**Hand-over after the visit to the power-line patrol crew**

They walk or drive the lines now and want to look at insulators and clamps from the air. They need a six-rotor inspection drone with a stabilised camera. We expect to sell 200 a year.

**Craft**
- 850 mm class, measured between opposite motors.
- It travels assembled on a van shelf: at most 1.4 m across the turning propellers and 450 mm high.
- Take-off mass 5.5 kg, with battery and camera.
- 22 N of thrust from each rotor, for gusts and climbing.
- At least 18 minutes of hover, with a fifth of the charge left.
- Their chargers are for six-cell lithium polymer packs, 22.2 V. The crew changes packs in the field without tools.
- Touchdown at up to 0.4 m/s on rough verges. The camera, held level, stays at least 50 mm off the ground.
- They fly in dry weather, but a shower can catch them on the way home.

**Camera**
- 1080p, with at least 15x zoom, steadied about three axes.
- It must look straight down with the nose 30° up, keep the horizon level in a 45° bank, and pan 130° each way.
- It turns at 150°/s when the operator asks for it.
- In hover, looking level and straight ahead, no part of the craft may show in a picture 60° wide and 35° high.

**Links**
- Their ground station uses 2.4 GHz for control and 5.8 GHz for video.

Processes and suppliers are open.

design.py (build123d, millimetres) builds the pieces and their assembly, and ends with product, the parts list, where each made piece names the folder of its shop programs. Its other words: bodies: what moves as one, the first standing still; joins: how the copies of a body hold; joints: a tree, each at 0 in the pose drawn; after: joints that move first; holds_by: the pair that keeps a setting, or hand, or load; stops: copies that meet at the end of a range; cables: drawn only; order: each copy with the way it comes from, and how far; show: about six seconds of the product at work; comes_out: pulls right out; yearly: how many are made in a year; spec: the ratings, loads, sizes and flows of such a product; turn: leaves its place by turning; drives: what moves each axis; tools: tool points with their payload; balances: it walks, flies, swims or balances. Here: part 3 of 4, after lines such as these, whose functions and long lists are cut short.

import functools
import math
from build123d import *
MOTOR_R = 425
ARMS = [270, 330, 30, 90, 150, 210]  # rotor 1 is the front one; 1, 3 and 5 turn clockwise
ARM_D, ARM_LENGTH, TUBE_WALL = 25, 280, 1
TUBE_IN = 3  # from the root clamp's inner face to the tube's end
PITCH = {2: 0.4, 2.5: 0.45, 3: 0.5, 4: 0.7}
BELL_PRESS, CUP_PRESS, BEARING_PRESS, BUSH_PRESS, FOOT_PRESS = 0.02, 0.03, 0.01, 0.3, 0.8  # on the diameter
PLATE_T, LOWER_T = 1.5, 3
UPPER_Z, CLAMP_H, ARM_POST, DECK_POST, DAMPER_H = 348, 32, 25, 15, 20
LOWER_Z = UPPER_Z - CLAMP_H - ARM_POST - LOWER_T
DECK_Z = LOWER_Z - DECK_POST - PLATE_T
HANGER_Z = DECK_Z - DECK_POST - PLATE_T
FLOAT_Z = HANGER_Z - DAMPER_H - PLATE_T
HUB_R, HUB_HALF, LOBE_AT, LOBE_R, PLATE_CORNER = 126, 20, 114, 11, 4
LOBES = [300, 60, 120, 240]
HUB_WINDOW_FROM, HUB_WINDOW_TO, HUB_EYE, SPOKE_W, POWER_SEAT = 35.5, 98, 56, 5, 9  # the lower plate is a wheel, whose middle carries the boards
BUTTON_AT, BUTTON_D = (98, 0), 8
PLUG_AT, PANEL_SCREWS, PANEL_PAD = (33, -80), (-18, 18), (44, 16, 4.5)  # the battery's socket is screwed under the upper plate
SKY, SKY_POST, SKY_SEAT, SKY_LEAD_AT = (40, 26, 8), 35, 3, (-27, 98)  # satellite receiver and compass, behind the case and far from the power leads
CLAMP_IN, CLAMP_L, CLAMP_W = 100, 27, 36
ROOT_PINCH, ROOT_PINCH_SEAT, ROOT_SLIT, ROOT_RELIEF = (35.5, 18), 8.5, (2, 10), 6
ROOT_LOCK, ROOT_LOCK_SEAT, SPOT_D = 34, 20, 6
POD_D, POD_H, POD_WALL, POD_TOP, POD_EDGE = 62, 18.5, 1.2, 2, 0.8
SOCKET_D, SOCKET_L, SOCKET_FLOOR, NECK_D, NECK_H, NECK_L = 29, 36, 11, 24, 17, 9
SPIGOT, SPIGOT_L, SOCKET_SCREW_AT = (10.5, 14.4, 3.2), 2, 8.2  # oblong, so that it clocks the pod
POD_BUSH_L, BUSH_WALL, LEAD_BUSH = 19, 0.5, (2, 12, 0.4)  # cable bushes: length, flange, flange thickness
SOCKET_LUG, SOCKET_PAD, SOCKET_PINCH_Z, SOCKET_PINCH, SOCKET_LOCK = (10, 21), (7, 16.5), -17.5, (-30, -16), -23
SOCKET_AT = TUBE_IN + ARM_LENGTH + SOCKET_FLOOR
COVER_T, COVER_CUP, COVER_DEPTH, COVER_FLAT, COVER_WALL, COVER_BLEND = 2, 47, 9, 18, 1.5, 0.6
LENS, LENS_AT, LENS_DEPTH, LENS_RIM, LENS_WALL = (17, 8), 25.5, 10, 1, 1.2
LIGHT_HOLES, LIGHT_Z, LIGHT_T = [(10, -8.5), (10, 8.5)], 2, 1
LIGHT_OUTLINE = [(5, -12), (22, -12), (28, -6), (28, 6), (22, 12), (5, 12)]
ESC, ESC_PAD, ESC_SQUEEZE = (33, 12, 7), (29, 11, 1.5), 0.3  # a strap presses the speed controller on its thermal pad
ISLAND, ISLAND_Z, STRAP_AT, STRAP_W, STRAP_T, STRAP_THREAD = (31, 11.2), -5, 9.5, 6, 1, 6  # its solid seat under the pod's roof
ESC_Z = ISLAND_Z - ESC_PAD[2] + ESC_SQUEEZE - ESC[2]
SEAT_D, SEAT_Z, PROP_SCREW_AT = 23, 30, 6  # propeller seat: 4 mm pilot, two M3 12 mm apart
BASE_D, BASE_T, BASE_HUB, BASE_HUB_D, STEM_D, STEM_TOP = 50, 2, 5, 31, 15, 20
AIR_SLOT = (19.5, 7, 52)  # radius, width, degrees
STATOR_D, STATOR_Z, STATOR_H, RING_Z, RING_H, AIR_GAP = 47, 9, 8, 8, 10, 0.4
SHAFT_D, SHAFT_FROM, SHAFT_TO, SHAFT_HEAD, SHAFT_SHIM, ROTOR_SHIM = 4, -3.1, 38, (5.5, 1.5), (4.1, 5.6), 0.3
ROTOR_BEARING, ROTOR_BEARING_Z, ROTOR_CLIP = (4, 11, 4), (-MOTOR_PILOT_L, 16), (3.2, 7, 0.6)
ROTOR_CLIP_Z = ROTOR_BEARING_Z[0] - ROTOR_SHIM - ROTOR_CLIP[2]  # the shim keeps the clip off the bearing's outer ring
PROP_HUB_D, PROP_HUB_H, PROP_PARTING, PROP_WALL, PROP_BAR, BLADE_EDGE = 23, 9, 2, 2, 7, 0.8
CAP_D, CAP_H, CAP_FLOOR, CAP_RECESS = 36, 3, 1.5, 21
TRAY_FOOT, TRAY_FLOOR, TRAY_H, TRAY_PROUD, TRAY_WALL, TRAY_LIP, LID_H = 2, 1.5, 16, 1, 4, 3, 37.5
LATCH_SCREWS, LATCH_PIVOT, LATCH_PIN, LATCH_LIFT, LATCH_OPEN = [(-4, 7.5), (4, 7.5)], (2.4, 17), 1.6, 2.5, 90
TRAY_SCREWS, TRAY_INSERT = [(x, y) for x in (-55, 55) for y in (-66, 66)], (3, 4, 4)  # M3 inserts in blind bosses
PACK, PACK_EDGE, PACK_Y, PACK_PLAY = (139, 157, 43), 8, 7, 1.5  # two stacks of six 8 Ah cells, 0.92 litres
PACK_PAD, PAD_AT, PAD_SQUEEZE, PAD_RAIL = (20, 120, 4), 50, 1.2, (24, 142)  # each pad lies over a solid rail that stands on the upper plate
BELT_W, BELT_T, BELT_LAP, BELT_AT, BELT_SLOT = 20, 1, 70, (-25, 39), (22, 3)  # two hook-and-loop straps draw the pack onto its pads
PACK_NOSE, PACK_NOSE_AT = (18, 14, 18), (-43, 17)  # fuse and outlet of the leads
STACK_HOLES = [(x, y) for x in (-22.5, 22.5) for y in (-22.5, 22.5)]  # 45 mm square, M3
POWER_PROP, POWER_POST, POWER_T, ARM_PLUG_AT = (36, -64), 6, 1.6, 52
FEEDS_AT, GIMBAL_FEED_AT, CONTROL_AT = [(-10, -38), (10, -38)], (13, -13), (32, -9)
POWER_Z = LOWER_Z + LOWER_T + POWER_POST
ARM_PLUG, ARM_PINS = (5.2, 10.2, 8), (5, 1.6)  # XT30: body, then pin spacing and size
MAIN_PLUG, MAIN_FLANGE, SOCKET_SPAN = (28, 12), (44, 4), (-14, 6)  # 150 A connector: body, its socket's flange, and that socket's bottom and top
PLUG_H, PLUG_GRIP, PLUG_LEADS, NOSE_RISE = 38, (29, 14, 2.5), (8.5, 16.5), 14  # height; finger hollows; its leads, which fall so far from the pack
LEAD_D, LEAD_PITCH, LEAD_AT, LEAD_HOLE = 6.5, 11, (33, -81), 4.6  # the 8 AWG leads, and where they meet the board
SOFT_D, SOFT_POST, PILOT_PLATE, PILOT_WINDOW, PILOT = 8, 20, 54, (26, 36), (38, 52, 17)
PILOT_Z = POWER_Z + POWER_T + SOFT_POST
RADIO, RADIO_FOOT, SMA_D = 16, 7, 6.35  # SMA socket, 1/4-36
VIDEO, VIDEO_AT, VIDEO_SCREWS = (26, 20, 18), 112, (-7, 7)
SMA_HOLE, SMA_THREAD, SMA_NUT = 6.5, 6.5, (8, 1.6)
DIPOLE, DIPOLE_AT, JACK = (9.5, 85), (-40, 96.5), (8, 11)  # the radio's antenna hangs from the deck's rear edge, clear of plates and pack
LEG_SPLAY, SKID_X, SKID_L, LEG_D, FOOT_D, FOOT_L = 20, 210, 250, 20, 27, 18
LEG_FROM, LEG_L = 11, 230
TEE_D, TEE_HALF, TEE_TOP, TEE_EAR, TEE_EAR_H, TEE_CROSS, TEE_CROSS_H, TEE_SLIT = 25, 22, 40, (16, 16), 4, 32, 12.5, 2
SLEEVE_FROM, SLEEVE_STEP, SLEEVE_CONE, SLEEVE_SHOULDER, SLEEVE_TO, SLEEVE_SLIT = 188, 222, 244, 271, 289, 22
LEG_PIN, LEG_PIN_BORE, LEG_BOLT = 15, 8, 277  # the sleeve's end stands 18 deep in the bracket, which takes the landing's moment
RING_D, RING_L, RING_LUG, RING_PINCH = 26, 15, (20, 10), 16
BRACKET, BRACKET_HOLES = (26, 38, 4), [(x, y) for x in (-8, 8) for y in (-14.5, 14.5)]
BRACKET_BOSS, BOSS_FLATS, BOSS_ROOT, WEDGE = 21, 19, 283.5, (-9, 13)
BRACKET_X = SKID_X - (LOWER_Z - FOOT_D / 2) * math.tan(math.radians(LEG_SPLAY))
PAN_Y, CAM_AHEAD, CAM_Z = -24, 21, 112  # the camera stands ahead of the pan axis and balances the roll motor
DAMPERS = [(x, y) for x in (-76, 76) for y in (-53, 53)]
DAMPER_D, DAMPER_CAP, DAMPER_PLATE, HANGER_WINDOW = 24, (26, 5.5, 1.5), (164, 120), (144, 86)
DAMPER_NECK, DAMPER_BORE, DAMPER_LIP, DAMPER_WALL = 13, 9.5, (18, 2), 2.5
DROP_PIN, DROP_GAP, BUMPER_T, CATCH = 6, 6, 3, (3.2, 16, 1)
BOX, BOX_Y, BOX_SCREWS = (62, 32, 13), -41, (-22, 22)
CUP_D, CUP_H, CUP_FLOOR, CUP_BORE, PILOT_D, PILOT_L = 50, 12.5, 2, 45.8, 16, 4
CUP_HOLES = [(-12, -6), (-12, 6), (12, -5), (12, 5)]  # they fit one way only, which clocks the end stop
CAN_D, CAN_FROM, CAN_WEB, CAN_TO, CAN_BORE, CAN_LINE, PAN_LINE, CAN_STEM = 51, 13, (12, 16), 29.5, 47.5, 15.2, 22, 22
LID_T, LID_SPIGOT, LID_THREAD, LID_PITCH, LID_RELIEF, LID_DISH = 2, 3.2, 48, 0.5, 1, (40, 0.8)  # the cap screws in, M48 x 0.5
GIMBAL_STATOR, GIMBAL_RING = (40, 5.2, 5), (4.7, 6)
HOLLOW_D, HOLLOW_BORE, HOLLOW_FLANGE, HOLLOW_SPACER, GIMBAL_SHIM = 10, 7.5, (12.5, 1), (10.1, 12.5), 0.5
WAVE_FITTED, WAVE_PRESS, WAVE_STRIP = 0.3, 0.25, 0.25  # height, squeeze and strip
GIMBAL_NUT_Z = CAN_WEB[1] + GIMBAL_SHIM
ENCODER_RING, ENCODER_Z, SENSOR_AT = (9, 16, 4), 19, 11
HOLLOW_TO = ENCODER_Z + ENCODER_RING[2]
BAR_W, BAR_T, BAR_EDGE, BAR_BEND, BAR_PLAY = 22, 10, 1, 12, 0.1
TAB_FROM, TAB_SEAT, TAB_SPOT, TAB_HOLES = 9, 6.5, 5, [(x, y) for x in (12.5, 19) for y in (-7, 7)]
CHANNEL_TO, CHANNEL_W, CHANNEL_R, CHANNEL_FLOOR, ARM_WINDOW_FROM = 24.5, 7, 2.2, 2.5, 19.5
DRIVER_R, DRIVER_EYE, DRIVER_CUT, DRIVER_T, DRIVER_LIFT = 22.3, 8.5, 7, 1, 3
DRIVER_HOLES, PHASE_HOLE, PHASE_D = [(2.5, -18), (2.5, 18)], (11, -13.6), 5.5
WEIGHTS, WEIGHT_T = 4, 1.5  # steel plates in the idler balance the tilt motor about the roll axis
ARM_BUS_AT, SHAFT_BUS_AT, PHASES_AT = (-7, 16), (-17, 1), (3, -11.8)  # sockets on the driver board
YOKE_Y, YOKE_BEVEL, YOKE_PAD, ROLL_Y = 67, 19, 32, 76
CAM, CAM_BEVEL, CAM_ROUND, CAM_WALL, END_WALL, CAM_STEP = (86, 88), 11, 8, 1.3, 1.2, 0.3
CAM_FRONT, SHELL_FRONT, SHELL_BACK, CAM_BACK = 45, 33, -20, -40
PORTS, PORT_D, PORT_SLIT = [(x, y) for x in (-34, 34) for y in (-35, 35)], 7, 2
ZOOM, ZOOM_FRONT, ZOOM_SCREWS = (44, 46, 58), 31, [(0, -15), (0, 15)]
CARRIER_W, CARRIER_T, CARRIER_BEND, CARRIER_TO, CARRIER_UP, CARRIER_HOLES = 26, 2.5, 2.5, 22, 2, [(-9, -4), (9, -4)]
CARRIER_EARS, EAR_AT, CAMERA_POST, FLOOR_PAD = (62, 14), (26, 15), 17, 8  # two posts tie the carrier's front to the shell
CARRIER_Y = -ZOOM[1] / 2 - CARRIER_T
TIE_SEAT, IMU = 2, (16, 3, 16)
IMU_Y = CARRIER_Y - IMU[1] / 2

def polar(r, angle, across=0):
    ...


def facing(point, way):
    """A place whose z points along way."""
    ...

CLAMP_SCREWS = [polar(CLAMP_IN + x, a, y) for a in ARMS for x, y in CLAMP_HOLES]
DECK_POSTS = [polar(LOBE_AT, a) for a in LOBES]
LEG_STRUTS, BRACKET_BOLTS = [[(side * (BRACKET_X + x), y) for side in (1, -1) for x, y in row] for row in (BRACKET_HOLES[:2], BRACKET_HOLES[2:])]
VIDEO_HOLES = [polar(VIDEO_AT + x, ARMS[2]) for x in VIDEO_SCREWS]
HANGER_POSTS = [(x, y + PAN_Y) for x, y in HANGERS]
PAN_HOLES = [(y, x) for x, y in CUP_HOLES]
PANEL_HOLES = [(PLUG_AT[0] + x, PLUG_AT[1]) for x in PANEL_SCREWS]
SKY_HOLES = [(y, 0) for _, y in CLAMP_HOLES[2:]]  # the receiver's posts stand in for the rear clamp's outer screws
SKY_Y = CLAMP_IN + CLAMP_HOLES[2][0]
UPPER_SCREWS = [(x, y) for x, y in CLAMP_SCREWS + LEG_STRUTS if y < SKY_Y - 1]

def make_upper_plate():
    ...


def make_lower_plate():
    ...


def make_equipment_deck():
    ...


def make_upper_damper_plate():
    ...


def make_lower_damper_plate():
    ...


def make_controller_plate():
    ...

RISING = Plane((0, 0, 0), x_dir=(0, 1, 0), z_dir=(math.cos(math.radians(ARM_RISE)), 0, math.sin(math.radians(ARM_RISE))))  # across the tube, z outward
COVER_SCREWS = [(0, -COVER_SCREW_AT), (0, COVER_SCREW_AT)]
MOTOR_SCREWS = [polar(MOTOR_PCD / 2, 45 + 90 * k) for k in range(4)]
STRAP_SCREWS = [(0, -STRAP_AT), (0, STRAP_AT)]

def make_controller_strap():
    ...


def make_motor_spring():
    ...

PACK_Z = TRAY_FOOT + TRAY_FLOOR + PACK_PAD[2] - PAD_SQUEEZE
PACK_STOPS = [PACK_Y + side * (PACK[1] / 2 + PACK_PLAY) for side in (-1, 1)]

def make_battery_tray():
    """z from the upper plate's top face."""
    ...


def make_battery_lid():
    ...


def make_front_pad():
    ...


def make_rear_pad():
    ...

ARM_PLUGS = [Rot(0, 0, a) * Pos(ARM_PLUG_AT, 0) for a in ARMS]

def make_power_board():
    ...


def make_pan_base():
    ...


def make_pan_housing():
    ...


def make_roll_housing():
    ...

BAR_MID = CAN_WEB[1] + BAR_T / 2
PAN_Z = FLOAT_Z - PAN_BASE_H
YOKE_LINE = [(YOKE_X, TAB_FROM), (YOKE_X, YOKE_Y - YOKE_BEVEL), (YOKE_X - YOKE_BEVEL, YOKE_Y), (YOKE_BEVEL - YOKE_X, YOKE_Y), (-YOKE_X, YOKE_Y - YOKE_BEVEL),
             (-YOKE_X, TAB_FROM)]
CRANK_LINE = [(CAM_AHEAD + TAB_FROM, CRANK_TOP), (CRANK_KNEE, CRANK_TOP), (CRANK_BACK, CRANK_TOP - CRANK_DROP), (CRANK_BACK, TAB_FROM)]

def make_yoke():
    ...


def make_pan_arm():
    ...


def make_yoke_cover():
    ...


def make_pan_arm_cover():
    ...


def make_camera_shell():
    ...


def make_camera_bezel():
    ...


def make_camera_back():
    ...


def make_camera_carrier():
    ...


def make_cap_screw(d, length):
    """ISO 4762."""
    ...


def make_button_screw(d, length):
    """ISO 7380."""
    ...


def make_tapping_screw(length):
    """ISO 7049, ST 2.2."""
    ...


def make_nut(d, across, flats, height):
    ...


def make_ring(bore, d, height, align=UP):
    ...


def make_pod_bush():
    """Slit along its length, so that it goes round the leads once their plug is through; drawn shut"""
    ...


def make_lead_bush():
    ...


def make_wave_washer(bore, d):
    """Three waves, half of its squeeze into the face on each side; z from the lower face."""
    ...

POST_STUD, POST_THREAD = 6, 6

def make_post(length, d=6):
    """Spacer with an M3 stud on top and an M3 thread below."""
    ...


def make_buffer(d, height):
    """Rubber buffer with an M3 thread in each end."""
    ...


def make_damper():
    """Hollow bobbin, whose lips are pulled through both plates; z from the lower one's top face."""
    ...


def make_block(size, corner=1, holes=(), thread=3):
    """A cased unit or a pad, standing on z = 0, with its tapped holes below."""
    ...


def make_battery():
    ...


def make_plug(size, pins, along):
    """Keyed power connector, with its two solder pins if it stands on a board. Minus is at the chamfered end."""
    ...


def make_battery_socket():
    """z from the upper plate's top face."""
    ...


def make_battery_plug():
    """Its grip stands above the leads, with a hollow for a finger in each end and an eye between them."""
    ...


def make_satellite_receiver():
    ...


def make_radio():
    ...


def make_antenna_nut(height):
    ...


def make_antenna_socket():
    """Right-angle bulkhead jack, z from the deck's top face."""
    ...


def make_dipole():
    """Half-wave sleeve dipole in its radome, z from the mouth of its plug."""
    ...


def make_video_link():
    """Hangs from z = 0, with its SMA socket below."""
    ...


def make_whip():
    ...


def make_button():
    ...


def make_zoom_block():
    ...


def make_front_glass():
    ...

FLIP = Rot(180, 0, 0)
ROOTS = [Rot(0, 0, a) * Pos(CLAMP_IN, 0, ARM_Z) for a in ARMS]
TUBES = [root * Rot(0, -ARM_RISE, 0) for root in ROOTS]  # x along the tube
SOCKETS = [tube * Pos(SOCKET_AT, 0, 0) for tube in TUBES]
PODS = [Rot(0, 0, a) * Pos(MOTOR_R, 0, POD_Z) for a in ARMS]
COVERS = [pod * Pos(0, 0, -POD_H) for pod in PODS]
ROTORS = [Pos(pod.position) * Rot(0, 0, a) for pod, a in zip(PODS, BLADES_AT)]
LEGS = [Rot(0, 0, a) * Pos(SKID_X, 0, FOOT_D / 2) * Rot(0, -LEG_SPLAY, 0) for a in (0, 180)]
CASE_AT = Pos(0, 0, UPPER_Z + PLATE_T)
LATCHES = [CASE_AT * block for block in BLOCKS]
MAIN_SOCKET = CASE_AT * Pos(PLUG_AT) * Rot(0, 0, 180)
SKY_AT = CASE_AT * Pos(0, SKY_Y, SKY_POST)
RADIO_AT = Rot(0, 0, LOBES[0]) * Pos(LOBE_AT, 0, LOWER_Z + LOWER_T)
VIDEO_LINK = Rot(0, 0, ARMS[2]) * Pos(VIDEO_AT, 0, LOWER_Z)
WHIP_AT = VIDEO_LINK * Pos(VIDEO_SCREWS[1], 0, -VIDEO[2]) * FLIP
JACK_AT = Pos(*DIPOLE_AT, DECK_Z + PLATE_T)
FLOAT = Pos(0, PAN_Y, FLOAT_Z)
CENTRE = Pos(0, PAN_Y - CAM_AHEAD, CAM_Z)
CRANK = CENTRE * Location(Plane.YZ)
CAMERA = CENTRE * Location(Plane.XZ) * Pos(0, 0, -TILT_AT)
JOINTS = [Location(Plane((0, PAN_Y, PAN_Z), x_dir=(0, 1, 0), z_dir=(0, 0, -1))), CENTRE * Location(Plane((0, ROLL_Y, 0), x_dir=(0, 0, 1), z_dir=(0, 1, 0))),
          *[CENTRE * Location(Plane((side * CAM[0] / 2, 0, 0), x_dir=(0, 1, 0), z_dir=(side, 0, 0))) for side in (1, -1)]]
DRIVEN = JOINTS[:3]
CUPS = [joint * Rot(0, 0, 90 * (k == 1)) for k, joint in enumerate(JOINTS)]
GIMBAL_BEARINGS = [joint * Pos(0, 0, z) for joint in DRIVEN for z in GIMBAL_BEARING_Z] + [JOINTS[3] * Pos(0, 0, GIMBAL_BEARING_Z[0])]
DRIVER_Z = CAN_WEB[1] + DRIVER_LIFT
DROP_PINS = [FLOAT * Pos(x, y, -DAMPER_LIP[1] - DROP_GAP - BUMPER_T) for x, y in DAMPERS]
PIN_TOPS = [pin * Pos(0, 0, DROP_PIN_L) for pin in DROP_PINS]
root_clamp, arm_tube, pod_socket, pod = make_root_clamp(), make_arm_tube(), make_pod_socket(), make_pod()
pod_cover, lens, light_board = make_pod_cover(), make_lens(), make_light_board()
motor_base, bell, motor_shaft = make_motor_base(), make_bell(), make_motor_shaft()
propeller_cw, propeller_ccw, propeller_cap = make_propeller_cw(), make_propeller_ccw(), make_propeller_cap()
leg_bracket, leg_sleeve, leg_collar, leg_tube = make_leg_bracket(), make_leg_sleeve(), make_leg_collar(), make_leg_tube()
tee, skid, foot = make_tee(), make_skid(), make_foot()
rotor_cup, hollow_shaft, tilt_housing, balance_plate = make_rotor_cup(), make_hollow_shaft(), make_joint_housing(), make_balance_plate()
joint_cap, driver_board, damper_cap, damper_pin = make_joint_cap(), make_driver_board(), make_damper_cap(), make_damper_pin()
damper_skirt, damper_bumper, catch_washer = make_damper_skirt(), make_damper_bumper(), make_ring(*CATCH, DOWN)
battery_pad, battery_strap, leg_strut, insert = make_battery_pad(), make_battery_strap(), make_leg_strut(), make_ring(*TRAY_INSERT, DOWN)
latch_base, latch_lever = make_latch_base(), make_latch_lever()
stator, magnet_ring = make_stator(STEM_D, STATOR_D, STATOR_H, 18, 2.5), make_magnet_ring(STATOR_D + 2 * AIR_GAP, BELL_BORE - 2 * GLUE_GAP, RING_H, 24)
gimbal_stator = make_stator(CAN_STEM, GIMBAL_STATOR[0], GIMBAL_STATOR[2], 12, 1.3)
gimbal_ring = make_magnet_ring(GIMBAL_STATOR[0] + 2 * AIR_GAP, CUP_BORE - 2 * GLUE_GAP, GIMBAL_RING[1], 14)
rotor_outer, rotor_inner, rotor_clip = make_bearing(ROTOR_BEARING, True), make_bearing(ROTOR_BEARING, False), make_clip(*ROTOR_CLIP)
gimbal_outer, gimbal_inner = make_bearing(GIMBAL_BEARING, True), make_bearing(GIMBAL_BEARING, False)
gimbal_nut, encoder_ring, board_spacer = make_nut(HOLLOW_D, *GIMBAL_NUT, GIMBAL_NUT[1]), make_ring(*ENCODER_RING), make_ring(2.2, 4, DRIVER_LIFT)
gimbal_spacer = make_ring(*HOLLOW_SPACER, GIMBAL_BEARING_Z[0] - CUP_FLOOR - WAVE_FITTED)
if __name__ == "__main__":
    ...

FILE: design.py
    motor_shim, gimbal_shim = make_ring(*SHAFT_SHIM, ROTOR_SHIM), make_ring(*HOLLOW_SPACER, GIMBAL_SHIM)
    motor_spring, gimbal_wave = make_motor_spring(), make_wave_washer(*HOLLOW_SPACER)
    esc, esc_pad, strap = make_block(ESC), make_block(ESC_PAD), make_controller_strap()
    arm_socket, arm_plug = make_plug(ARM_PLUG, ARM_PINS, Axis.Y), make_plug(ARM_PLUG, None, Axis.Y)
    pod_bush, lead_bush = make_pod_bush(), make_lead_bush()
    phase_bush = make_ring(PHASE_D - 2 * BUSH_WALL, PHASE_D + BUSH_PRESS, CAN_WEB[1] - CAN_WEB[0])
    damper, soft_post = make_damper(), make_buffer(SOFT_D, SOFT_POST)
    light_screw, latch_screw, lock_nut = make_tapping_screw(6.5), make_tapping_screw(9.5), make_nut(3, 5.5, 2.4, 4)
    assembly = Compound(children=[
        Pos(0, 0, UPPER_Z) * make_upper_plate(),  # Upper plate-1
        Pos(0, 0, LOWER_Z) * make_lower_plate(),  # Lower plate-1
        Pos(0, 0, DECK_Z) * make_equipment_deck(),  # Equipment deck-1
        *[root * root_clamp for root in ROOTS],  # Root clamp
        *[Pos(x, y, LOWER_Z + LOWER_T) * make_post(ARM_POST) for x, y in CLAMP_SCREWS],  # Arm post
        *[Pos(x, y, UPPER_Z + PLATE_T) * make_button_screw(3, 6) for x, y in UPPER_SCREWS],  # Upper screw
        *[Pos(x, y, LOWER_Z) * FLIP * make_button_screw(3, 8) for x, y in CLAMP_SCREWS],  # Lower screw
        *[root * Pos(*ROOT_PINCH, ROOT_PINCH_SEAT) * make_cap_screw(3, 12) for root in ROOTS],  # Root pinch screw
        *[root * Pos(ROOT_LOCK, 0, ROOT_LOCK_SEAT) * make_cap_screw(3, 6) for root in ROOTS],  # Root lock screw
        *[tube * Location(Plane((TUBE_IN, 0, 0), x_dir=(0, 0, 1), z_dir=(1, 0, 0))) * arm_tube for tube in TUBES],  # Arm tube
        *[socket * pod_socket for socket in SOCKETS],  # Pod socket
        *[socket * facing((-SOCKET_FLOOR, side * SOCKET_SCREW_AT, 0), (-1, 0, 0)) * make_cap_screw(3, 16) for socket in SOCKETS for side in (-1, 1)],  # Socket screw
        *[socket * facing((x, SOCKET_LUG[0] / 2, SOCKET_PINCH_Z), (0, 1, 0)) * make_cap_screw(3, 10) for socket in SOCKETS for x in SOCKET_PINCH],  # Pod pinch screw
        *[socket * Pos(SOCKET_LOCK, 0, SOCKET_PAD[1]) * make_cap_screw(3, 6) for socket in SOCKETS],  # Pod lock screw
        *[socket * Location(Plane.YZ.offset(-SOCKET_FLOOR)) * pod_bush for socket in SOCKETS],  # Pod bush
        *[place * pod for place in PODS],  # Pod
        *[place * Pos(0, 0, ISLAND_Z - ESC_PAD[2]) * esc_pad for place in PODS],  # Thermal pad
        *[place * Pos(0, 0, ESC_Z) * esc for place in PODS],  # Speed controller
        *[place * Pos(0, 0, ESC_Z - STRAP_T) * strap for place in PODS],  # Controller strap
        *[place * Pos(x, y, ESC_Z - STRAP_T) * FLIP * make_button_screw(2.5, 6) for place in PODS for x, y in STRAP_SCREWS],  # Strap screw
        *[place * pod_cover for place in COVERS],  # Pod cover
        *[place * Pos(x, y, -COVER_T) * FLIP * make_button_screw(2.5, 6) for place in COVERS for x, y in COVER_SCREWS],  # Cover screw
        *[place * Pos(LENS_AT, 0) * lens for place in COVERS],  # Lens
        *[place * Pos(0, 0, LIGHT_Z + LIGHT_T) * FLIP * light_board for place in COVERS],  # Light board
        *[place * Pos(x, y, LIGHT_Z + LIGHT_T) * light_screw for place in COVERS for x, y in LIGHT_HOLES],  # Light screw
        *[place * motor_base for place in PODS],  # Motor base
        *[place * Pos(x, y, -POD_TOP) * FLIP * make_button_screw(3, 6) for place in PODS for x, y in MOTOR_SCREWS],  # Motor screw
        *[place * Pos(0, 0, STATOR_Z) * stator for place in PODS],  # Motor stator
        *[place * Pos(0, 0, z) * rotor_outer for place in PODS for z in ROTOR_BEARING_Z],  # Motor bearing outer ring
        *[place * Pos(0, 0, z) * rotor_inner for place in PODS for z in ROTOR_BEARING_Z],  # Motor bearing inner ring
        *[place * bell for place in ROTORS],  # Bell
        *[place * Pos(0, 0, RING_Z) * magnet_ring for place in ROTORS],  # Motor magnet ring
        *[place * motor_shaft for place in ROTORS],  # Motor shaft
        *[place * Pos(0, 0, STEM_TOP) * motor_spring for place in ROTORS],  # Motor spring
        *[place * Pos(0, 0, ROTOR_BEARING_Z[0] - ROTOR_SHIM) * motor_shim for place in PODS],  # Motor shim
        *[place * Pos(0, 0, ROTOR_CLIP_Z) * rotor_clip for place in PODS],  # Motor clip
        *[place * Pos(0, 0, SEAT_Z) * propeller_cw for place in ROTORS[::2]],  # Propeller CW
        *[place * Pos(0, 0, SEAT_Z) * propeller_ccw for place in ROTORS[1::2]],  # Propeller CCW
        *[place * Pos(0, 0, SEAT_Z + PROP_HUB_H) * propeller_cap for place in ROTORS],  # Propeller cap
        *[place * Pos(side * PROP_SCREW_AT, 0, SEAT_Z + PROP_HUB_H + CAP_FLOOR) * make_button_screw(3, 16) for place in ROTORS for side in (-1, 1)],  # Propeller screw
        CASE_AT * make_battery_tray(),  # Battery tray-1
        CASE_AT * Pos(0, 0, TRAY_H) * make_battery_lid(),  # Battery lid-1
        *[CASE_AT * Pos(x, y) * FLIP * insert for x, y in TRAY_SCREWS],  # Tray insert
        *[Pos(x, y, UPPER_Z) * FLIP * make_button_screw(3, 5) for x, y in TRAY_SCREWS],  # Tray screw
        *[place * latch_base for place in LATCHES],  # Latch base
        *[place * latch_lever for place in LATCHES],  # Latch lever
        *[place * facing((1, y, z), (1, 0, 0)) * latch_screw for place in LATCHES for y, z in LATCH_SCREWS],  # Latch screw
        CASE_AT * Pos(0, PACK_Y, PACK_Z) * make_battery(),  # Battery-1
        *[CASE_AT * Pos(side * PAD_AT, 0, TRAY_FOOT + TRAY_FLOOR) * battery_pad for side in (-1, 1)],  # Battery pad
        CASE_AT * Location(Plane.XZ.offset(-PACK_STOPS[0] - PACK_PLAY)) * make_front_pad(),  # Front pad-1
        CASE_AT * Location(Plane.XZ.offset(-PACK_STOPS[1])) * make_rear_pad(),  # Rear pad-1
        *[CASE_AT * Pos(0, y) * battery_strap for y in BELT_AT],  # Battery strap
        *[SKY_AT * Pos(x, y) * FLIP * make_post(SKY_POST) for x, y in SKY_HOLES],  # Receiver post
        SKY_AT * make_satellite_receiver(),  # Satellite receiver-1
        *[SKY_AT * Pos(x, y, SKY_SEAT) * make_button_screw(3, 8) for x, y in SKY_HOLES],  # Receiver screw
        CASE_AT * Pos(SKY_LEAD_AT) * lead_bush,  # Receiver bush-1
        CASE_AT * Pos(BUTTON_AT) * make_button(),  # Safety button-1
        Pos(*BUTTON_AT, UPPER_Z) * FLIP * make_nut(BUTTON_D, 11, 2, 2),  # Button nut-1
        Pos(0, 0, POWER_Z) * make_power_board(),  # Power board-1
        *[Pos(x, y, LOWER_Z + LOWER_T) * make_post(POWER_POST) for x, y in STACK_HOLES + [POWER_PROP]],  # Board post
        *[Pos(x, y, LOWER_Z) * FLIP * make_button_screw(3, 6) for x, y in STACK_HOLES + [POWER_PROP]],  # Board screw
        Pos(*POWER_PROP, POWER_Z + POWER_T) * lock_nut,  # Board nut-1
        *[Pos(0, 0, POWER_Z + POWER_T) * place * arm_socket for place in ARM_PLUGS],  # Arm socket
        *[Pos(0, 0, POWER_Z + POWER_T + ARM_PLUG[2]) * place * arm_plug for place in ARM_PLUGS],  # Arm plug
        MAIN_SOCKET * make_battery_socket(),  # Battery socket-1
        *[CASE_AT * Pos(x, y, PANEL_PAD[2]) * make_button_screw(3, 10) for x, y in PANEL_HOLES],  # Panel screw
        MAIN_SOCKET * Pos(0, 0, SOCKET_SPAN[1]) * make_battery_plug(),  # Battery plug-1
        *[Pos(x, y, POWER_Z + POWER_T) * soft_post for x, y in STACK_HOLES],  # Soft mount
        Pos(0, 0, PILOT_Z) * make_controller_plate(),  # Controller plate-1
        *[Pos(x, y, PILOT_Z + PLATE_T) * make_button_screw(3, 6) for x, y in STACK_HOLES],  # Controller screw
        Pos(0, 0, PILOT_Z + PLATE_T) * make_block(PILOT, 3),  # Flight controller-1
        RADIO_AT * make_post(RADIO_FOOT, 14),  # Radio foot-1
        RADIO_AT * Pos(0, 0, RADIO_FOOT) * make_radio(),  # Radio-1
        CASE_AT * Pos(DECK_POSTS[0]) * make_antenna_nut(12),  # Socket cap-1
        JACK_AT * make_antenna_socket(),  # Antenna socket-1
        JACK_AT * Pos(0, 0, -PLATE_T) * FLIP * make_nut(SMA_D, *SMA_NUT, SMA_NUT[1]),  # Antenna nut-1
        JACK_AT * Pos(0, 0, SMA_THREAD - 0.5 - JACK[1]) * FLIP * make_dipole(),  # Radio antenna-1
        VIDEO_LINK * make_video_link(),  # Video link-1
        *[Pos(x, y, LOWER_Z + LOWER_T) * make_button_screw(3, 8) for x, y in VIDEO_HOLES],  # Video screw
        WHIP_AT * make_antenna_nut(9),  # Whip plug-1
        WHIP_AT * Pos(0, 0, 9) * make_whip(),  # Whip-1
        *[Pos(x, y, DECK_Z + PLATE_T) * make_post(DECK_POST) for x, y in DECK_POSTS],  # Deck post
        *[Pos(x, y, LOWER_Z + LOWER_T) * make_nut(3, 5.5, 2.4, 2.4) for x, y in DECK_POSTS[1:]],  # Deck nut
        *[Pos(x, y, DECK_Z) * FLIP * make_button_screw(3, 6) for x, y in DECK_POSTS],  # Deck screw
        *[Rot(0, 0, a) * Pos(BRACKET_X, 0, LOWER_Z) * leg_bracket for a in (0, 180)],  # Leg bracket
        *[Pos(x, y, LOWER_Z + LOWER_T) * make_cap_screw(3, 12) for x, y in BRACKET_BOLTS],  # Bracket bolt
        *[Pos(x, y, LOWER_Z - BRACKET[2]) * FLIP * lock_nut for x, y in BRACKET_BOLTS],  # Bracket nut
        *[Pos(x, y, LOWER_Z + LOWER_T) * leg_strut for x, y in LEG_STRUTS],  # Leg strut
        *[Pos(x, y, LOWER_Z - BRACKET[2]) * FLIP * make_cap_screw(3, 12) for x, y in LEG_STRUTS],  # Strut screw
        *[leg * leg_sleeve for leg in LEGS],  # Leg sleeve
        *[leg * facing((0, -BOSS_FLATS / 2, LEG_BOLT), (0, -1, 0)) * make_cap_screw(4, 25) for leg in LEGS],  # Leg bolt
        *[leg * facing((0, BOSS_FLATS / 2, LEG_BOLT), (0, 1, 0)) * make_nut(4, 7, 3.2, 5) for leg in LEGS],  # Leg nut
        *[leg * Pos(0, 0, SLEEVE_FROM + 1) * leg_collar for leg in LEGS],  # Leg collar
        *[leg * facing((RING_PINCH, -RING_LUG[1] / 2, SLEEVE_FROM + 1 + RING_L / 2), (0, -1, 0)) * make_cap_screw(3, 10) for leg in LEGS],  # Collar screw
        *[leg * Pos(0, 0, LEG_FROM) * leg_tube for leg in LEGS],  # Leg tube
        *[leg * tee for leg in LEGS],  # Tee
        *[leg * facing((TEE_EAR_H, side * TEE_EAR[0], TEE_EAR[1]), (1, 0, 0)) * make_cap_screw(3, 14) for leg in LEGS for side in (-1, 1)],  # Tee bolt
        *[leg * facing((TEE_CROSS_H, 0, TEE_CROSS), (1, 0, 0)) * make_cap_screw(3, 30) for leg in LEGS],  # Tee cross bolt
        *[leg * facing(spot, (-1, 0, 0)) * lock_nut for leg in LEGS for spot in ((-TEE_EAR_H, -TEE_EAR[0], TEE_EAR[1]), (-TEE_EAR_H, *TEE_EAR), (-TEE_CROSS_H, 0, TEE_CROSS))],  # Tee nut
        *[leg * facing((0, -SKID_L / 2, 0), (0, 1, 0)) * skid for leg in LEGS],  # Skid
        *[leg * facing((0, side * SKID_L / 2, 0), (0, side, 0)) * foot for leg in LEGS for side in (-1, 1)],  # Foot
        *[Pos(x, y, HANGER_Z + PLATE_T) * make_post(DECK_POST) for x, y in HANGER_POSTS],  # Hanger post
        *[Pos(x, y, DECK_Z + PLATE_T) * lock_nut for x, y in HANGER_POSTS],  # Hanger nut
        *[Pos(x, y, HANGER_Z) * FLIP * make_button_screw(3, 6) for x, y in HANGER_POSTS],  # Hanger screw
        Pos(0, PAN_Y, HANGER_Z) * make_upper_damper_plate(),  # Upper damper plate-1
        FLOAT * make_lower_damper_plate(),  # Lower damper plate-1
        *[FLOAT * Pos(x, y, PLATE_T) * damper for x, y in DAMPERS],  # Damper
        *[pin * damper_pin for pin in DROP_PINS],  # Damper pin
        *[top * Pos(0, 0, -DAMPER_LIP[1]) * damper_cap for top in PIN_TOPS],  # Damper cap
        *[top * Pos(0, 0, DAMPER_CAP[2]) * make_button_screw(3, 6) for top in PIN_TOPS],  # Damper screw
        *[FLOAT * Pos(x, y) * damper_skirt for x, y in DAMPERS],  # Damper skirt
        *[pin * damper_bumper for pin in DROP_PINS],  # Damper bumper
        *[pin * catch_washer for pin in DROP_PINS],  # Catch washer
        *[pin * Pos(0, 0, -CATCH[2]) * FLIP * make_button_screw(3, 6) for pin in DROP_PINS],  # Catch screw
        FLOAT * Pos(0, BOX_Y, PLATE_T) * make_block(BOX, 2, [(x, 0) for x in BOX_SCREWS]),  # Gimbal controller-1
        *[FLOAT * Pos(x, BOX_Y) * FLIP * make_button_screw(3, 6) for x in BOX_SCREWS],  # Box screw
        Pos(0, PAN_Y, PAN_Z) * make_pan_base(),  # Pan base-1
        *[FLOAT * Pos(x, y, PLATE_T) * make_button_screw(2.5, 6) for x, y in PAN_HOLES],  # Pan base screw
        *[cup * rotor_cup for cup in CUPS],  # Rotor cup
        *[cup * Pos(x, y, CUP_FLOOR) * make_button_screw(2.5, 6) for cup in CUPS for x, y in CUP_HOLES],  # Cup screw
        *[joint * hollow_shaft for joint in JOINTS],  # Hollow shaft
        *[joint * Pos(0, 0, CUP_FLOOR) * gimbal_wave for joint in DRIVEN],  # Gimbal wave washer
        *[joint * Pos(0, 0, CUP_FLOOR + WAVE_FITTED) * gimbal_spacer for joint in DRIVEN],  # Gimbal spacer
        *[joint * Pos(0, 0, GIMBAL_RING[0]) * gimbal_ring for joint in DRIVEN],  # Gimbal magnet ring
        *[joint * Pos(0, 0, GIMBAL_STATOR[1]) * gimbal_stator for joint in DRIVEN],  # Gimbal stator
        *[joint * Pos(*PHASE_HOLE, CAN_WEB[0]) * phase_bush for joint in DRIVEN],  # Phase bush
        JOINTS[0] * make_pan_housing(),  # Pan housing-1
        JOINTS[1] * make_roll_housing(),  # Roll housing-1
        *[joint * tilt_housing for joint in JOINTS[2:]],  # Joint housing
        *[place * gimbal_outer for place in GIMBAL_BEARINGS],  # Gimbal bearing outer ring
        *[place * gimbal_inner for place in GIMBAL_BEARINGS],  # Gimbal bearing inner ring
        *[joint * Pos(0, 0, CAN_WEB[1]) * gimbal_shim for joint in DRIVEN],  # Gimbal shim
        *[joint * Pos(0, 0, GIMBAL_NUT_Z) * gimbal_nut for joint in DRIVEN],  # Gimbal nut
        *[joint * Pos(0, 0, ENCODER_Z) * encoder_ring for joint in DRIVEN],  # Encoder magnet
        *[joint * Pos(0, 0, DRIVER_Z) * driver_board for joint in DRIVEN],  # Driver board
        *[joint * Pos(x, y, CAN_WEB[1]) * board_spacer for joint in DRIVEN for x, y in DRIVER_HOLES],  # Driver spacer
        *[joint * Pos(x, y, DRIVER_Z + DRIVER_T) * make_cap_screw(2, 8) for joint in DRIVEN for x, y in DRIVER_HOLES],  # Driver screw
        *[JOINTS[3] * Pos(0, 0, CAN_WEB[1] + k * WEIGHT_T) * balance_plate for k in range(WEIGHTS)],  # Balance plate
        *[JOINTS[3] * Pos(x, y, CAN_WEB[1] + WEIGHTS * WEIGHT_T) * make_cap_screw(2, 10) for x, y in DRIVER_HOLES],  # Balance screw
        *[joint * Pos(x, y, CAN_WEB[1] + TAB_SEAT) * make_cap_screw(2.5, 10) for joint in JOINTS for x, y in TAB_HOLES],  # Tab screw
        *[joint * Pos(0, 0, CAN_TO) * joint_cap for joint in JOINTS],  # Joint cap
        CRANK * make_pan_arm(),  # Pan arm-1
        CRANK * Pos(0, 0, -BAR_W / 2) * make_pan_arm_cover(),  # Pan arm cover-1
        CENTRE * make_yoke(),  # Yoke-1
        CENTRE * Pos(0, 0, -BAR_W / 2) * make_yoke_cover(),  # Yoke cover-1
        *[place * lead_bush for place in (FLOAT * Pos(0, 0, PLATE_T), JOINTS[1] * Pos(0, 0, -PILOT_L - 0.5))],  # Gimbal bush
        CAMERA * make_camera_shell(),  # Camera shell-1
        CAMERA * make_camera_bezel(),  # Camera bezel-1
        CAMERA * make_camera_back(),  # Camera back-1
        *[CAMERA * Pos(x, y, SHELL_BACK - TIE_SEAT) * FLIP * make_cap_screw(3, 60) for x, y in PORTS],  # Tie screw
        CAMERA * make_camera_carrier(),  # Camera carrier-1
        *[CAMERA * Pos(x, y, CAM_BACK) * FLIP * make_button_screw(2.5, 6) for x, y in CARRIER_HOLES],  # Carrier screw
        *[CAMERA * facing((side * EAR_AT[0], CARRIER_Y - CAMERA_POST, EAR_AT[1]), (0, 1, 0)) * make_post(CAMERA_POST) for side in (-1, 1)],  # Carrier post
        *[CAMERA * facing((side * EAR_AT[0], -CAM[1] / 2, EAR_AT[1]), (0, -1, 0)) * make_button_screw(3, 6) for side in (-1, 1)],  # Carrier post screw
        CAMERA * make_zoom_block(),  # Zoom block-1
        CAMERA * make_front_glass(),  # Front glass-1
        *[CAMERA * facing((x, CARRIER_Y, z), (0, -1, 0)) * make_button_screw(2.5, 6) for x, z in ZOOM_SCREWS],  # Zoom screw
        CAMERA * Pos(0, IMU_Y, -IMU[2] / 2) * make_block(IMU, 0.5),  # Inertial board-1
    ])


# ================================================================ Product
def made(name, material, finish, threads=()):
    return {name: {"folder": name.lower().replace(" ", "_"), "material": material, "finish": finish, **({"threads": list(threads)} if threads else {})}}


def unit(name, sold_as, finish, material, grams, threads=(), **more):
    return {name: {"bought": sold_as, "finish": finish, "material": material, "grams": grams, **({"threads": list(threads)} if threads else {}), **more}}


def standard(sold_as, *names, finish="blackened steel"):
    return {name: {"bought": sold_as, "finish": finish} for name in names}


def thread(d, start, end, male=False, pitch=None):
    return {"male": male, "d": d, "pitch": pitch or PITCH[d], "from": list(start), "to": list(end)}


def post_threads(length):
    return [thread(3, (0, 0, length), (0, 0, length + POST_STUD), True), thread(3, (0, 0, 0), (0, 0, min(POST_THREAD + 1, length - 1)))]


def buffer_threads(height):
    return [thread(3, (0, 0, 0), (0, 0, POST_THREAD + 1)), thread(3, (0, 0, height), (0, 0, height - POST_THREAD - 1))]


def of(name, k, each=1):
    """The copies that belong to arm, leg or joint k."""
    return [f"{name}-{each * k + i + 1}" for i in range(each)]


def every(name, count):
    return of(name, 0, count)

def spot(place, x=0, y=0, z=0):
    return (place * Pos(x, y, z)).position


def along(place, x, y, z):
    return [round(v, 6) for v in spot(place, x, y, z) - place.position]


def put(copies, way=None, travel=25):
    return {"put": [copies] if isinstance(copies, str) else copies, **({"from": list(way), "travel": travel} if way else {})}


def lead(d, colour, *corners):
    """A cable through corners (body, point), bent at a little over three diameters, or at (body, point, radius)."""
    points = [Vector(c[1]) for c in corners]
    ways = [(b - a).normalized() for a, b in zip(points, points[1:])]
    through = [(corners[0][0], points[0], ways[0])]
    for corner, p, a, b in zip(corners[1:], points[1:], ways, ways[1:]):
        radius, half = corner[2] if len(corner) > 2 else 3.3 * d, math.radians(a.get_angle(b)) / 2
        if half < 0.01:
            through.append((corner[0], p, a))
            continue
        reach = radius * math.tan(half)
        middle = p + (b - a).normalized() * radius * (1 / math.cos(half) - 1)
        through += [(corner[0], p - a * reach, a), *[(corner[0], middle, (a + b).normalized())] * (half > 0.3), (corner[0], p + b * reach, b)]
    through.append((corners[-1][0], points[-1], ways[-1]))
    return {"d": d, "finish": f"{colour} rubber", "through": [[body, [round(v, 2) for v in p], [round(v, 4) for v in way]] for body, p, way in through]}


def fixed(*points):
    return [("frame", p) for p in points]


ABOVE, BELOW = (0, 0, 1), (0, 0, -1)
SIX, FOUR, AXES = range(len(ARMS)), range(len(LATCHES)), ["pan", "roll", "tilt"]
PROPELLERS = [f"Propeller {'CCW' if k % 2 else 'CW'}-{k // 2 + 1}" for k in SIX]
POLES = [("red", 1), ("black", -1)]  # and the end of a plug that each is on
CANS = ["Pan housing-1", "Roll housing-1", *every("Joint housing", 2)]
POWER_TOP, PILOT_MID = POWER_Z + POWER_T, PILOT_Z + PLATE_T + PILOT[2] / 2


def arm_cables(k):
    tube, pod, flat = TUBES[k], PODS[k], Rot(0, 0, ARMS[k])
    reach = (MOTOR_R - CLAMP_IN - ESC[0] / 2) / RISING.z_dir.X
    esc_z, light_z = ESC_Z + ESC[2] / 2, LIGHT_Z + LIGHT_T / 2 - POD_H
    pilot = min(PILOT[0] / 2 / max(abs(polar(1, ARMS[k])[0]), 0.01), PILOT[1] / 2 / abs(polar(1, ARMS[k])[1]))
    cables = [lead(3, colour, *fixed(spot(flat, ARM_PLUG_AT, side * ARM_PINS[0] / 2, POWER_TOP + 2 * ARM_PLUG[2]),
                                     spot(tube, (ARM_PLUG_AT - CLAMP_IN) / RISING.z_dir.X, side * ARM_PINS[0] / 2),
                                     spot(tube, SOCKET_AT / 2, side * 1.55, -0.6), spot(tube, reach, side * 1.55, -0.6))) for colour, side in POLES]
    cables.append(lead(2, "black", *fixed(spot(tube, pilot - CLAMP_IN, 0, 2.6), spot(tube, SOCKET_AT / 2, 0, 2), spot(tube, reach, 0, 2))))
    slot = [(x, math.sqrt(AIR_SLOT[0] ** 2 - x ** 2)) for x in (-5.5, 5.5, 8.5)]
    cables += [lead(2.8, "black", *fixed(spot(pod, x, y, STATOR_Z - 2.5)), ("frame", spot(pod, x, y, esc_z), 8.4), *fixed(spot(pod, x, ESC[1] / 2, esc_z)))
               for x, y in slot]
    return cables + [lead(1, colour, *fixed(spot(pod, -6, side * 0.55, ESC_Z), spot(pod, -6, side * 0.55, light_z - 1),
                                            spot(pod, LIGHT_OUTLINE[0][0], side * 0.55, light_z - 1))) for colour, side in POLES]


def battery_cables(colour, side):
    """From the pack down into the end of its plug, so that the plug can rise, and from the socket down to the board."""
    y, z = PLUG_AT[1], SOCKET_SPAN[1] + PLUG_LEADS[side > 0]
    start, end = PACK_NOSE_AT[0] + PACK_NOSE[0] / 2, PLUG_AT[0] - MAIN_PLUG[0] / 2
    way = [(start, y, z + NOSE_RISE), (start + 8, y, z + NOSE_RISE), (start + 32, y, z), (end, y, z)]
    return [lead(LEAD_D, colour, *fixed(*[spot(CASE_AT, *p) for p in way])),
            lead(LEAD_D, colour, *fixed(spot(MAIN_SOCKET, side * LEAD_PITCH / 2, 0, SOCKET_SPAN[0]), (LEAD_AT[0] - side * LEAD_PITCH / 2, LEAD_AT[1], POWER_TOP)))]


def hub_cables():
    sky, box_z, box_y = spot(SKY_AT, z=SKY[2] / 2).Z, FLOAT_Z + PLATE_T + BOX[2] / 2, PAN_Y + BOX_Y + BOX[1] / 2
    high, low, video_z = PILOT_MID + 5, PILOT_MID - 6, LOWER_Z - 7
    (jack_x, jack_y, coax_z), drop = spot(JACK_AT, JACK[0] / 2, 0, JACK[0] / 2), polar(HUB_WINDOW_TO - 15, ARMS[1])
    return [
        *[lead(2.2, "red", *fixed((x, y, POWER_TOP), (x, y, PILOT_MID), (x, -PILOT[1] / 2, PILOT_MID))) for x, y in FEEDS_AT],
        lead(2.2, "black", *fixed((SKY_HOLES[0][0], SKY_Y - SKY[1] / 2, sky), (*SKY_LEAD_AT, sky), (*SKY_LEAD_AT, high), (-12, PILOT[1] / 2, high))),
        lead(2.2, "black", *fixed((*polar(LOBE_AT - RADIO / 2, LOBES[0]), high), (15, -PILOT[1] / 2, high))),
        lead(1.5, "black", *fixed((*BUTTON_AT, UPPER_Z + PLATE_T - 16), (*BUTTON_AT, low), (PILOT[0] / 2, 0, low))),
        lead(1.8, "black", *fixed((PILOT[0] / 2, CONTROL_AT[1] + 4, low), (*CONTROL_AT, low), (*CONTROL_AT, POWER_TOP))),
        lead(2.5, "red", *fixed((*GIMBAL_FEED_AT, POWER_Z), (*GIMBAL_FEED_AT, box_z + 2), (GIMBAL_FEED_AT[0], box_y, box_z + 2))),
        lead(2, "black", *fixed((26, box_y, box_z), (26, 12, box_z), (26, 12, video_z), (*polar(VIDEO_AT - VIDEO[0] / 2, ARMS[2]), video_z))),
        lead(1.8, "black", *fixed((*polar(LOBE_AT - RADIO / 2, LOBES[0], 4), POWER_TOP + 6), (*drop, POWER_TOP + 6), (*drop, coax_z), (35, 45, coax_z),
                                  (jack_x + 16, jack_y, coax_z), (jack_x, jack_y, coax_z))),
    ]


def gimbal_cables():
    pan, roll, tilt = DRIVEN
    board, over, duct = DRIVER_Z + DRIVER_T, HOLLOW_TO + 5.5, CHANNEL_TO - 5
    box_z, box_y = FLOAT_Z + PLATE_T + BOX[2] / 2 + 1, PAN_Y + BOX_Y + BOX[1] / 2

    def from_box(x):
        return fixed((x, box_y, box_z), (x, PAN_Y, box_z), (x, PAN_Y, PAN_Z))

    def crank(x):
        return [("pan", spot(pan, duct, x, BAR_MID)), *[("pan", spot(CRANK, *p, x), BAR_BEND) for p in CRANK_LINE[1:3]], ("pan", spot(roll, duct, x, BAR_MID))]

    def yoke(x, z):
        return [("roll", spot(CENTRE, x, ROLL_Y + CUP_FLOOR, z)), ("roll", spot(CENTRE, x, YOKE_Y, z)),
                *[("roll", spot(CENTRE, *p, z), BAR_BEND) for p in YOKE_LINE[2:0:-1]], ("roll", spot(tilt, duct, z, BAR_MID))]

    def landing(body, joint, at, aside=0):
        return [(body, spot(joint, at[0], at[1] + aside, z)) for z in (over - 1.5, board)]

    def from_channel(body, joint, y, aside):
        return [(body, spot(joint, DRIVER_CUT, y, over - 1.5)), *landing(body, joint, ARM_BUS_AT, aside)]

    def bus(colour, side):
        y, aside, rise = 1 + 0.65 * side, 0.65 * side, ZOOM[0] / 2 + 8
        return [lead(1.2, colour, *from_box(y), ("pan", spot(pan, 0, y, over - 1.5)), *landing("pan", pan, SHAFT_BUS_AT, aside)),
                lead(1.2, colour, *from_channel("pan", pan, y, aside)[::-1], *crank(y), *from_channel("pan", roll, y, aside)),
                lead(1.2, colour, *landing("pan", roll, SHAFT_BUS_AT, aside)[::-1], ("pan", spot(roll, 0, y, over - 1.5)), *yoke(0.8, 1.5 * side),
                     *from_channel("roll", tilt, 1.5 * side, aside)),
                lead(1.2, colour, *landing("roll", tilt, SHAFT_BUS_AT, aside)[::-1], ("roll", spot(tilt, 0, y - 2, over - 1.5)), ("tilt", spot(tilt, 0, y - 2)),
                     *[("tilt", spot(CENTRE, x, 0, z)) for x, z in ((rise - aside, y - 2), (rise - aside, IMU_Y + aside), (IMU[0] / 2, IMU_Y + aside))])]

    video = lead(1.8, "black", *from_box(-1.3), ("pan", spot(pan, 0, -1.3, over)), *crank(-1.3), ("pan", spot(roll, 0, -1.3, over)), *yoke(-1.3, 0),
                 ("roll", spot(tilt, 0, 1.3, over)), ("tilt", spot(tilt, 0, 1.3)), ("tilt", spot(CENTRE, ZOOM[0] / 2, 0, 1.3)))
    phases = [lead(1.2, "black", (body, spot(joint, *PHASE_HOLE, GIMBAL_STATOR[1] + GIMBAL_STATOR[2] + 1.3)), (body, spot(joint, *PHASE_HOLE, over - 1.5)),
                   *landing(body, joint, PHASES_AT))
              for body, joint in zip(("pan", "pan", "roll"), DRIVEN)]
    return [video, *[core for pole in POLES for core in bus(*pole)], *phases]


def arm_steps(k):
    inward, outward, side = along(TUBES[k], -1, 0, 0), along(TUBES[k], 1, 0, 0), along(TUBES[k], 0, 1, 0)
    bearings = list(zip(of("Motor bearing outer ring", k, 2), of("Motor bearing inner ring", k, 2)))
    return [
        {"group": f"bell {k + 1}", "steps": [put(of("Bell", k)), put(of("Motor shaft", k), ABOVE, 40), put(of("Motor spring", k), BELOW, 30),
                                             put(of("Motor magnet ring", k), BELOW)]},
        {"group": f"motor {k + 1}", "steps": [put(of("Motor base", k)), put(list(bearings[0]), BELOW, 10), put(list(bearings[1]), ABOVE, 10),
                                              put(of("Motor stator", k), ABOVE),
                                              put(f"@bell {k + 1}", ABOVE, 30), put(of("Motor shim", k), BELOW, 10), put(of("Motor clip", k), side, 10)]},
        {"group": f"cover {k + 1}", "steps": [put(of("Pod cover", k)), put(of("Lens", k), ABOVE, 15), put(of("Light board", k), ABOVE, 10),
                                              put(of("Light screw", k, 2), ABOVE, 10)]},
        {"group": f"arm {k + 1}", "steps": [put(of("Pod", k)), put(of("Pod socket", k), inward, 10),
                                            put(of("Socket screw", k, 2) + of("Pod bush", k), inward, 50), put(f"@motor {k + 1}", ABOVE, 10),
                                            put(of("Motor screw", k, 4), BELOW, 30), put(of("Thermal pad", k), BELOW), put(of("Speed controller", k), BELOW),
                                            put(of("Controller strap", k), BELOW, 10), put(of("Strap screw", k, 2), BELOW, 15), put(f"@cover {k + 1}", BELOW, 10),
                                            put(of("Cover screw", k, 2), BELOW, 15), put(of("Arm tube", k), inward, 30),
                                            put(of("Pod lock screw", k), along(TUBES[k], 0, 0, 1), 10),
                                            put(of("Pod pinch screw", k, 2), side)]},
        put(f"@arm {k + 1}", outward, 50), put(of("Root lock screw", k) + of("Root pinch screw", k), ABOVE)]


def leg_steps(k):
    down, out, inner, front, rear = [along(LEGS[k], *v) for v in ((0, 0, -1), (1, 0, 0), (-1, 0, 0), (0, -1, 0), (0, 1, 0))]
    feet = of("Foot", k, 2)
    return [{"group": f"leg {k + 1}", "steps": [put(of("Leg sleeve", k)), put(of("Leg collar", k), down), put(of("Leg tube", k), down, 70),
                                                put(of("Collar screw", k), front), put(of("Tee", k), down, 35),
                                                put(of("Skid", k), front, 160), put(of("Tee bolt", k, 2) + of("Tee cross bolt", k), out, 35),
                                                put(of("Tee nut", k, 3), inner, 15),
                                                put(feet[0], front), put(feet[1], rear)]},
            put(f"@leg {k + 1}", down), put(of("Leg bolt", k), front, 30), put(of("Leg nut", k), rear, 12)]


def joint_steps(k):
    """The cup goes onto its link, then the housing slips onto the shaft. The idler has no nut: it floats to where the yoke holds it."""
    out, back, driven = along(JOINTS[k], 0, 0, 1), along(JOINTS[k], 0, 0, -1), k < len(DRIVEN)
    bearings = list(zip(of("Gimbal bearing outer ring", k, 2), of("Gimbal bearing inner ring", k, 2)))
    return [{"group": f"cup {k + 1}", "steps": [put(of("Rotor cup", k)), put(of("Hollow shaft", k), back),
                                                *[put(of("Gimbal wave washer", k), out), put(of("Gimbal spacer", k), out),
                                                  put(of("Gimbal magnet ring", k), out, 15)] * driven]},
            put(f"@cup {k + 1}", out, 10), put(of("Cup screw", k, 4), out),
            {"group": f"housing {k + 1}", "steps": [put(CANS[k]), put(list(bearings[0]), back, 10),
                                                    *[put(list(bearings[1]), out), put(of("Gimbal stator", k), back, 15),
                                                      put(of("Phase bush", k), out)] * driven]},
            put(f"@housing {k + 1}", out),
            *[put(of("Gimbal shim", k), out, 15), put(of("Gimbal nut", k), out, 15), put(of("Encoder magnet", k), out, 15)] * driven]


def closing_steps(k):
    inside = ([of("Driver spacer", k, 2), of("Driver board", k), of("Driver screw", k, 2)] if k < len(DRIVEN)
              else [*every("Balance plate", WEIGHTS), every("Balance screw", 2)])
    return [put(copies, along(JOINTS[k], 0, 0, 1)) for copies in (of("Tab screw", k, len(TAB_HOLES)), *inside, of("Joint cap", k))]


def gimbal_steps():
    """The pan joint is closed before the camera hangs under it."""
    front, rear = (0, -1, 0), (0, 1, 0)
    return [
        {"group": "optics", "steps": [put("Camera carrier-1"), put(["Zoom block-1", "Front glass-1"], ABOVE, 40), put(every("Zoom screw", 2), BELOW, 10),
                                      put(["Inertial board-1", *every("Carrier post", 2)], BELOW, 10),
                                      put("Camera back-1", rear), put(every("Carrier screw", 2), rear, 10)]},
        {"group": "yoke", "steps": [put("Yoke-1"), put("Gimbal bush-2", rear, 10), put("Yoke cover-1", BELOW, 10)]},
        {"group": "pan arm", "steps": [put("Pan arm-1"), put("Pan arm cover-1", (-1, 0, 0), 10)]},
        {"group": "cradle", "steps": [put("Camera shell-1"), put("@optics", rear, 85), put("Camera bezel-1", front, 15), put(every("Tie screw", 4), rear, 85),
                                      put(every("Carrier post screw", 2), BELOW, 10), *joint_steps(2), *joint_steps(3),
                                      put("@yoke", rear, 40), *closing_steps(2), *closing_steps(3), *joint_steps(1)]},
        {"group": "gimbal", "steps": [put("Pan base-1"), *joint_steps(0), put("@pan arm", rear), *closing_steps(0), put("@cradle", BELOW), *closing_steps(1),
                                      put("Lower damper plate-1", ABOVE, 10), put(every("Pan base screw", 4) + ["Gimbal bush-1"], ABOVE, 10),
                                      put("Gimbal controller-1", ABOVE, 10), put(every("Box screw", 2), BELOW, 10), put(every("Damper", 4), ABOVE, 10),
                                      {"group": "hanger", "steps": [put("Upper damper plate-1"), put(every("Hanger post", 4), ABOVE, 10),
                                                                    put(every("Hanger screw", 4), BELOW, 10)]},
                                      put("@hanger", ABOVE, 10), put(every("Damper pin", 4), ABOVE, 40),
                                      *[put(every(name, 4), ABOVE, 10) for name in ("Damper cap", "Damper screw")],
                                      *[put(every(name, 4), BELOW, 15) for name in ("Damper skirt", "Damper bumper", "Catch washer", "Catch screw")],
                                      put("Equipment deck-1", ABOVE, 10), put(every("Hanger nut", 4), ABOVE, 10),
                                      put("Antenna socket-1", ABOVE, 15), put("Antenna nut-1", BELOW, 15)]},
        put("@gimbal", BELOW, 20), put(every("Deck screw", 4), BELOW, 10), put("Radio antenna-1", BELOW, 10)]


def hub_steps():
    return [
        put("Lower plate-1"), put("Video link-1", BELOW, 10), put(every("Video screw", 2), ABOVE, 10), put("Whip plug-1", BELOW, 10), put("Whip-1", BELOW, 10),
        put(every("Leg bracket", 2), BELOW, 10), put(every("Bracket bolt", 4), ABOVE, 15), put(every("Bracket nut", 4), BELOW, 10),
        put(every("Leg strut", 4), ABOVE, 10), put(every("Strut screw", 4), BELOW, 15),
        put(every("Deck post", 4), BELOW, 10), put(every("Deck nut", 3) + ["Radio foot-1"], ABOVE, 10), put("Radio-1", ABOVE, 10),
        put(every("Board post", 5), ABOVE, 10), put(every("Board screw", 5), BELOW, 10),
        {"group": "power", "steps": [put("Power board-1"), put(every("Arm socket", 6), ABOVE, 10)]}, put("@power", ABOVE, 10),
        put(every("Soft mount", 4) + ["Board nut-1"], ABOVE, 10), put("Controller plate-1", ABOVE, 10), put(every("Controller screw", 4), ABOVE, 10),
        put("Flight controller-1", ABOVE, 10),
        *[step for k in SIX for step in ({"group": f"root {k + 1}", "steps": [put(of("Root clamp", k)), put(of("Arm post", k, 4), BELOW, 10)]},
                                         put(f"@root {k + 1}", ABOVE, 10))],
        put(every("Lower screw", 24), BELOW, 10), *[step for k in SIX for step in arm_steps(k)], put(every("Arm plug", 6), ABOVE, 10),
        {"group": "top", "steps": [put("Battery tray-1"), put(every("Tray insert", 4), BELOW, 10),
                                   put("Upper plate-1", BELOW, 10), put(every("Tray screw", 4), BELOW, 10),
                                   put("Battery socket-1", BELOW, 10), put(every("Panel screw", 2), ABOVE, 15),
                                   put(["Safety button-1", "Receiver bush-1"], ABOVE), put("Button nut-1", BELOW)]},
        put("@top", ABOVE), put(every("Upper screw", len(UPPER_SCREWS)) + every("Receiver post", 2), ABOVE, 10),
        put(["Socket cap-1", "Satellite receiver-1"], ABOVE, 10), put(every("Receiver screw", 2), ABOVE, 15)]


def last_steps():
    return [put(every("Battery pad", 2) + ["Front pad-1", "Rear pad-1"], ABOVE, 45), put("Battery-1", ABOVE, 50),
            {"put": every("Battery strap", 2), "in_place": "threaded"}, put("Battery plug-1", ABOVE, 30), put("Battery lid-1", ABOVE, 45),
            *[step for k in FOUR for step in ({"put": of("Latch base", k) + of("Latch lever", k), "path": [[0, 0, LATCH_LIFT], along(LATCHES[k], 12, 0, 0)]},
                                              put(of("Latch screw", k, 2), along(LATCHES[k], 1, 0, 0), 12))],
            put(PROPELLERS, ABOVE, 15), put(every("Propeller cap", 6), ABOVE, 10), put(every("Propeller screw", 12), ABOVE, 20)]


def cup_side(k):
    driven = k < len(DRIVEN)
    on_shaft = ("Gimbal magnet ring", "Gimbal wave washer", "Gimbal spacer", "Gimbal shim", "Gimbal nut", "Encoder magnet")
    return (of("Rotor cup", k) + of("Cup screw", k, 4) + of("Hollow shaft", k) + of("Gimbal bearing inner ring", k, 2)[:1 + driven]
            + [c for name in on_shaft for c in of(name, k)] * driven)


def housing_side(k):
    driven = k < len(DRIVEN)
    return ([CANS[k]] + of("Joint cap", k) + of("Tab screw", k, len(TAB_HOLES)) + of("Gimbal bearing outer ring", k, 2)[:1 + driven]
            + (of("Gimbal stator", k) + of("Phase bush", k) + of("Driver board", k) + of("Driver spacer", k, 2) + of("Driver screw", k, 2) if driven
               else every("Balance plate", WEIGHTS) + every("Balance screw", 2)))


def pairs(first, second, how):
    """Joins each copy of the first list to its own of the second, or several to one."""
    return [[a, second[i * len(second) // len(first)], how] for i, a in enumerate(first)]


def spinning(turns, **gimbal):
    return {**{f"rotor {k + 1}": 360 * turns * (1 if k % 2 else -1) for k in SIX}, **gimbal}


ALLOY, ANODISED, STEEL, HARD_STEEL = "aluminium 6061-T6", "#2b2b2e anodised", "stainless steel 303", "stainless steel 420"
PLATE_ALLOY = "aluminium 7075-T6"
CARBON, CARBON_LOOK, CARBON_TUBE = "carbon fibre", "#262628 plastic", "roll-wrapped carbon-fibre tube, 3K twill, 70 GPa lengthwise, ground to h9"
NYLON = "PA6-GF30"
LATCH = "miniature spring-loaded hook latch, stainless, 25 N shut, 2.5 mm lift, holds 150 N"
SMA_PITCH = 0.706
ROTOR_MOTOR = "frameless brushless motor 4708, 18 slots, 24 poles, 380 rpm/V, 24 V 380 W"
GIMBAL_MOTOR = "frameless gimbal motor 4005, 12 slots, 14 poles, 18 ohm, 12 V 8 W"

product = {
    "name": "Inspection hexacopter with gimbal camera",
    "yearly": 200,
    "pieces": {
        **{k: v for name in ("Upper plate", "Lower plate", "Equipment deck", "Upper damper plate", "Lower damper plate", "Controller plate")
           for k, v in made(name, PLATE_ALLOY, ANODISED).items()},
        # Stock tube, which its maker cuts to length, and slots or drills. Clear epoxy, within the h9 size, keeps the carbon off aluminium and steel.
        **unit("Arm tube", f"{CARBON_TUBE}, {ARM_D} x {ARM_D - 2 * TUBE_WALL} x {ARM_LENGTH}, with two lock slots", CARBON_LOOK, CARBON, 32.7),
        **unit("Leg tube", f"{CARBON_TUBE}, {LEG_D} x {LEG_D - 2 * TUBE_WALL} x {LEG_L}, cross-drilled", CARBON_LOOK, CARBON, 21.3),
        **unit("Skid", f"{CARBON_TUBE}, {LEG_D} x {LEG_D - 2 * TUBE_WALL} x {SKID_L}", CARBON_LOOK, CARBON, 23.1),
        **{k: v for name in ("Root clamp", "Pod socket", "Pod", "Motor base", "Bell", "Propeller cap", "Leg bracket", "Leg strut", "Leg sleeve", "Leg collar",
                             "Damper cap", "Damper skirt", "Damper pin", "Pan base", "Rotor cup", "Pan arm", "Yoke", "Camera bezel", "Camera back")
           for k, v in made(name, ALLOY, ANODISED).items()},
        **{k: v for name in ("Pan housing", "Roll housing", "Joint housing")
           for k, v in made(name, ALLOY, ANODISED, [thread(LID_THREAD, (0, 0, CAN_TO), (0, 0, CAN_TO - LID_SPIGOT - LID_RELIEF), pitch=LID_PITCH)]).items()},
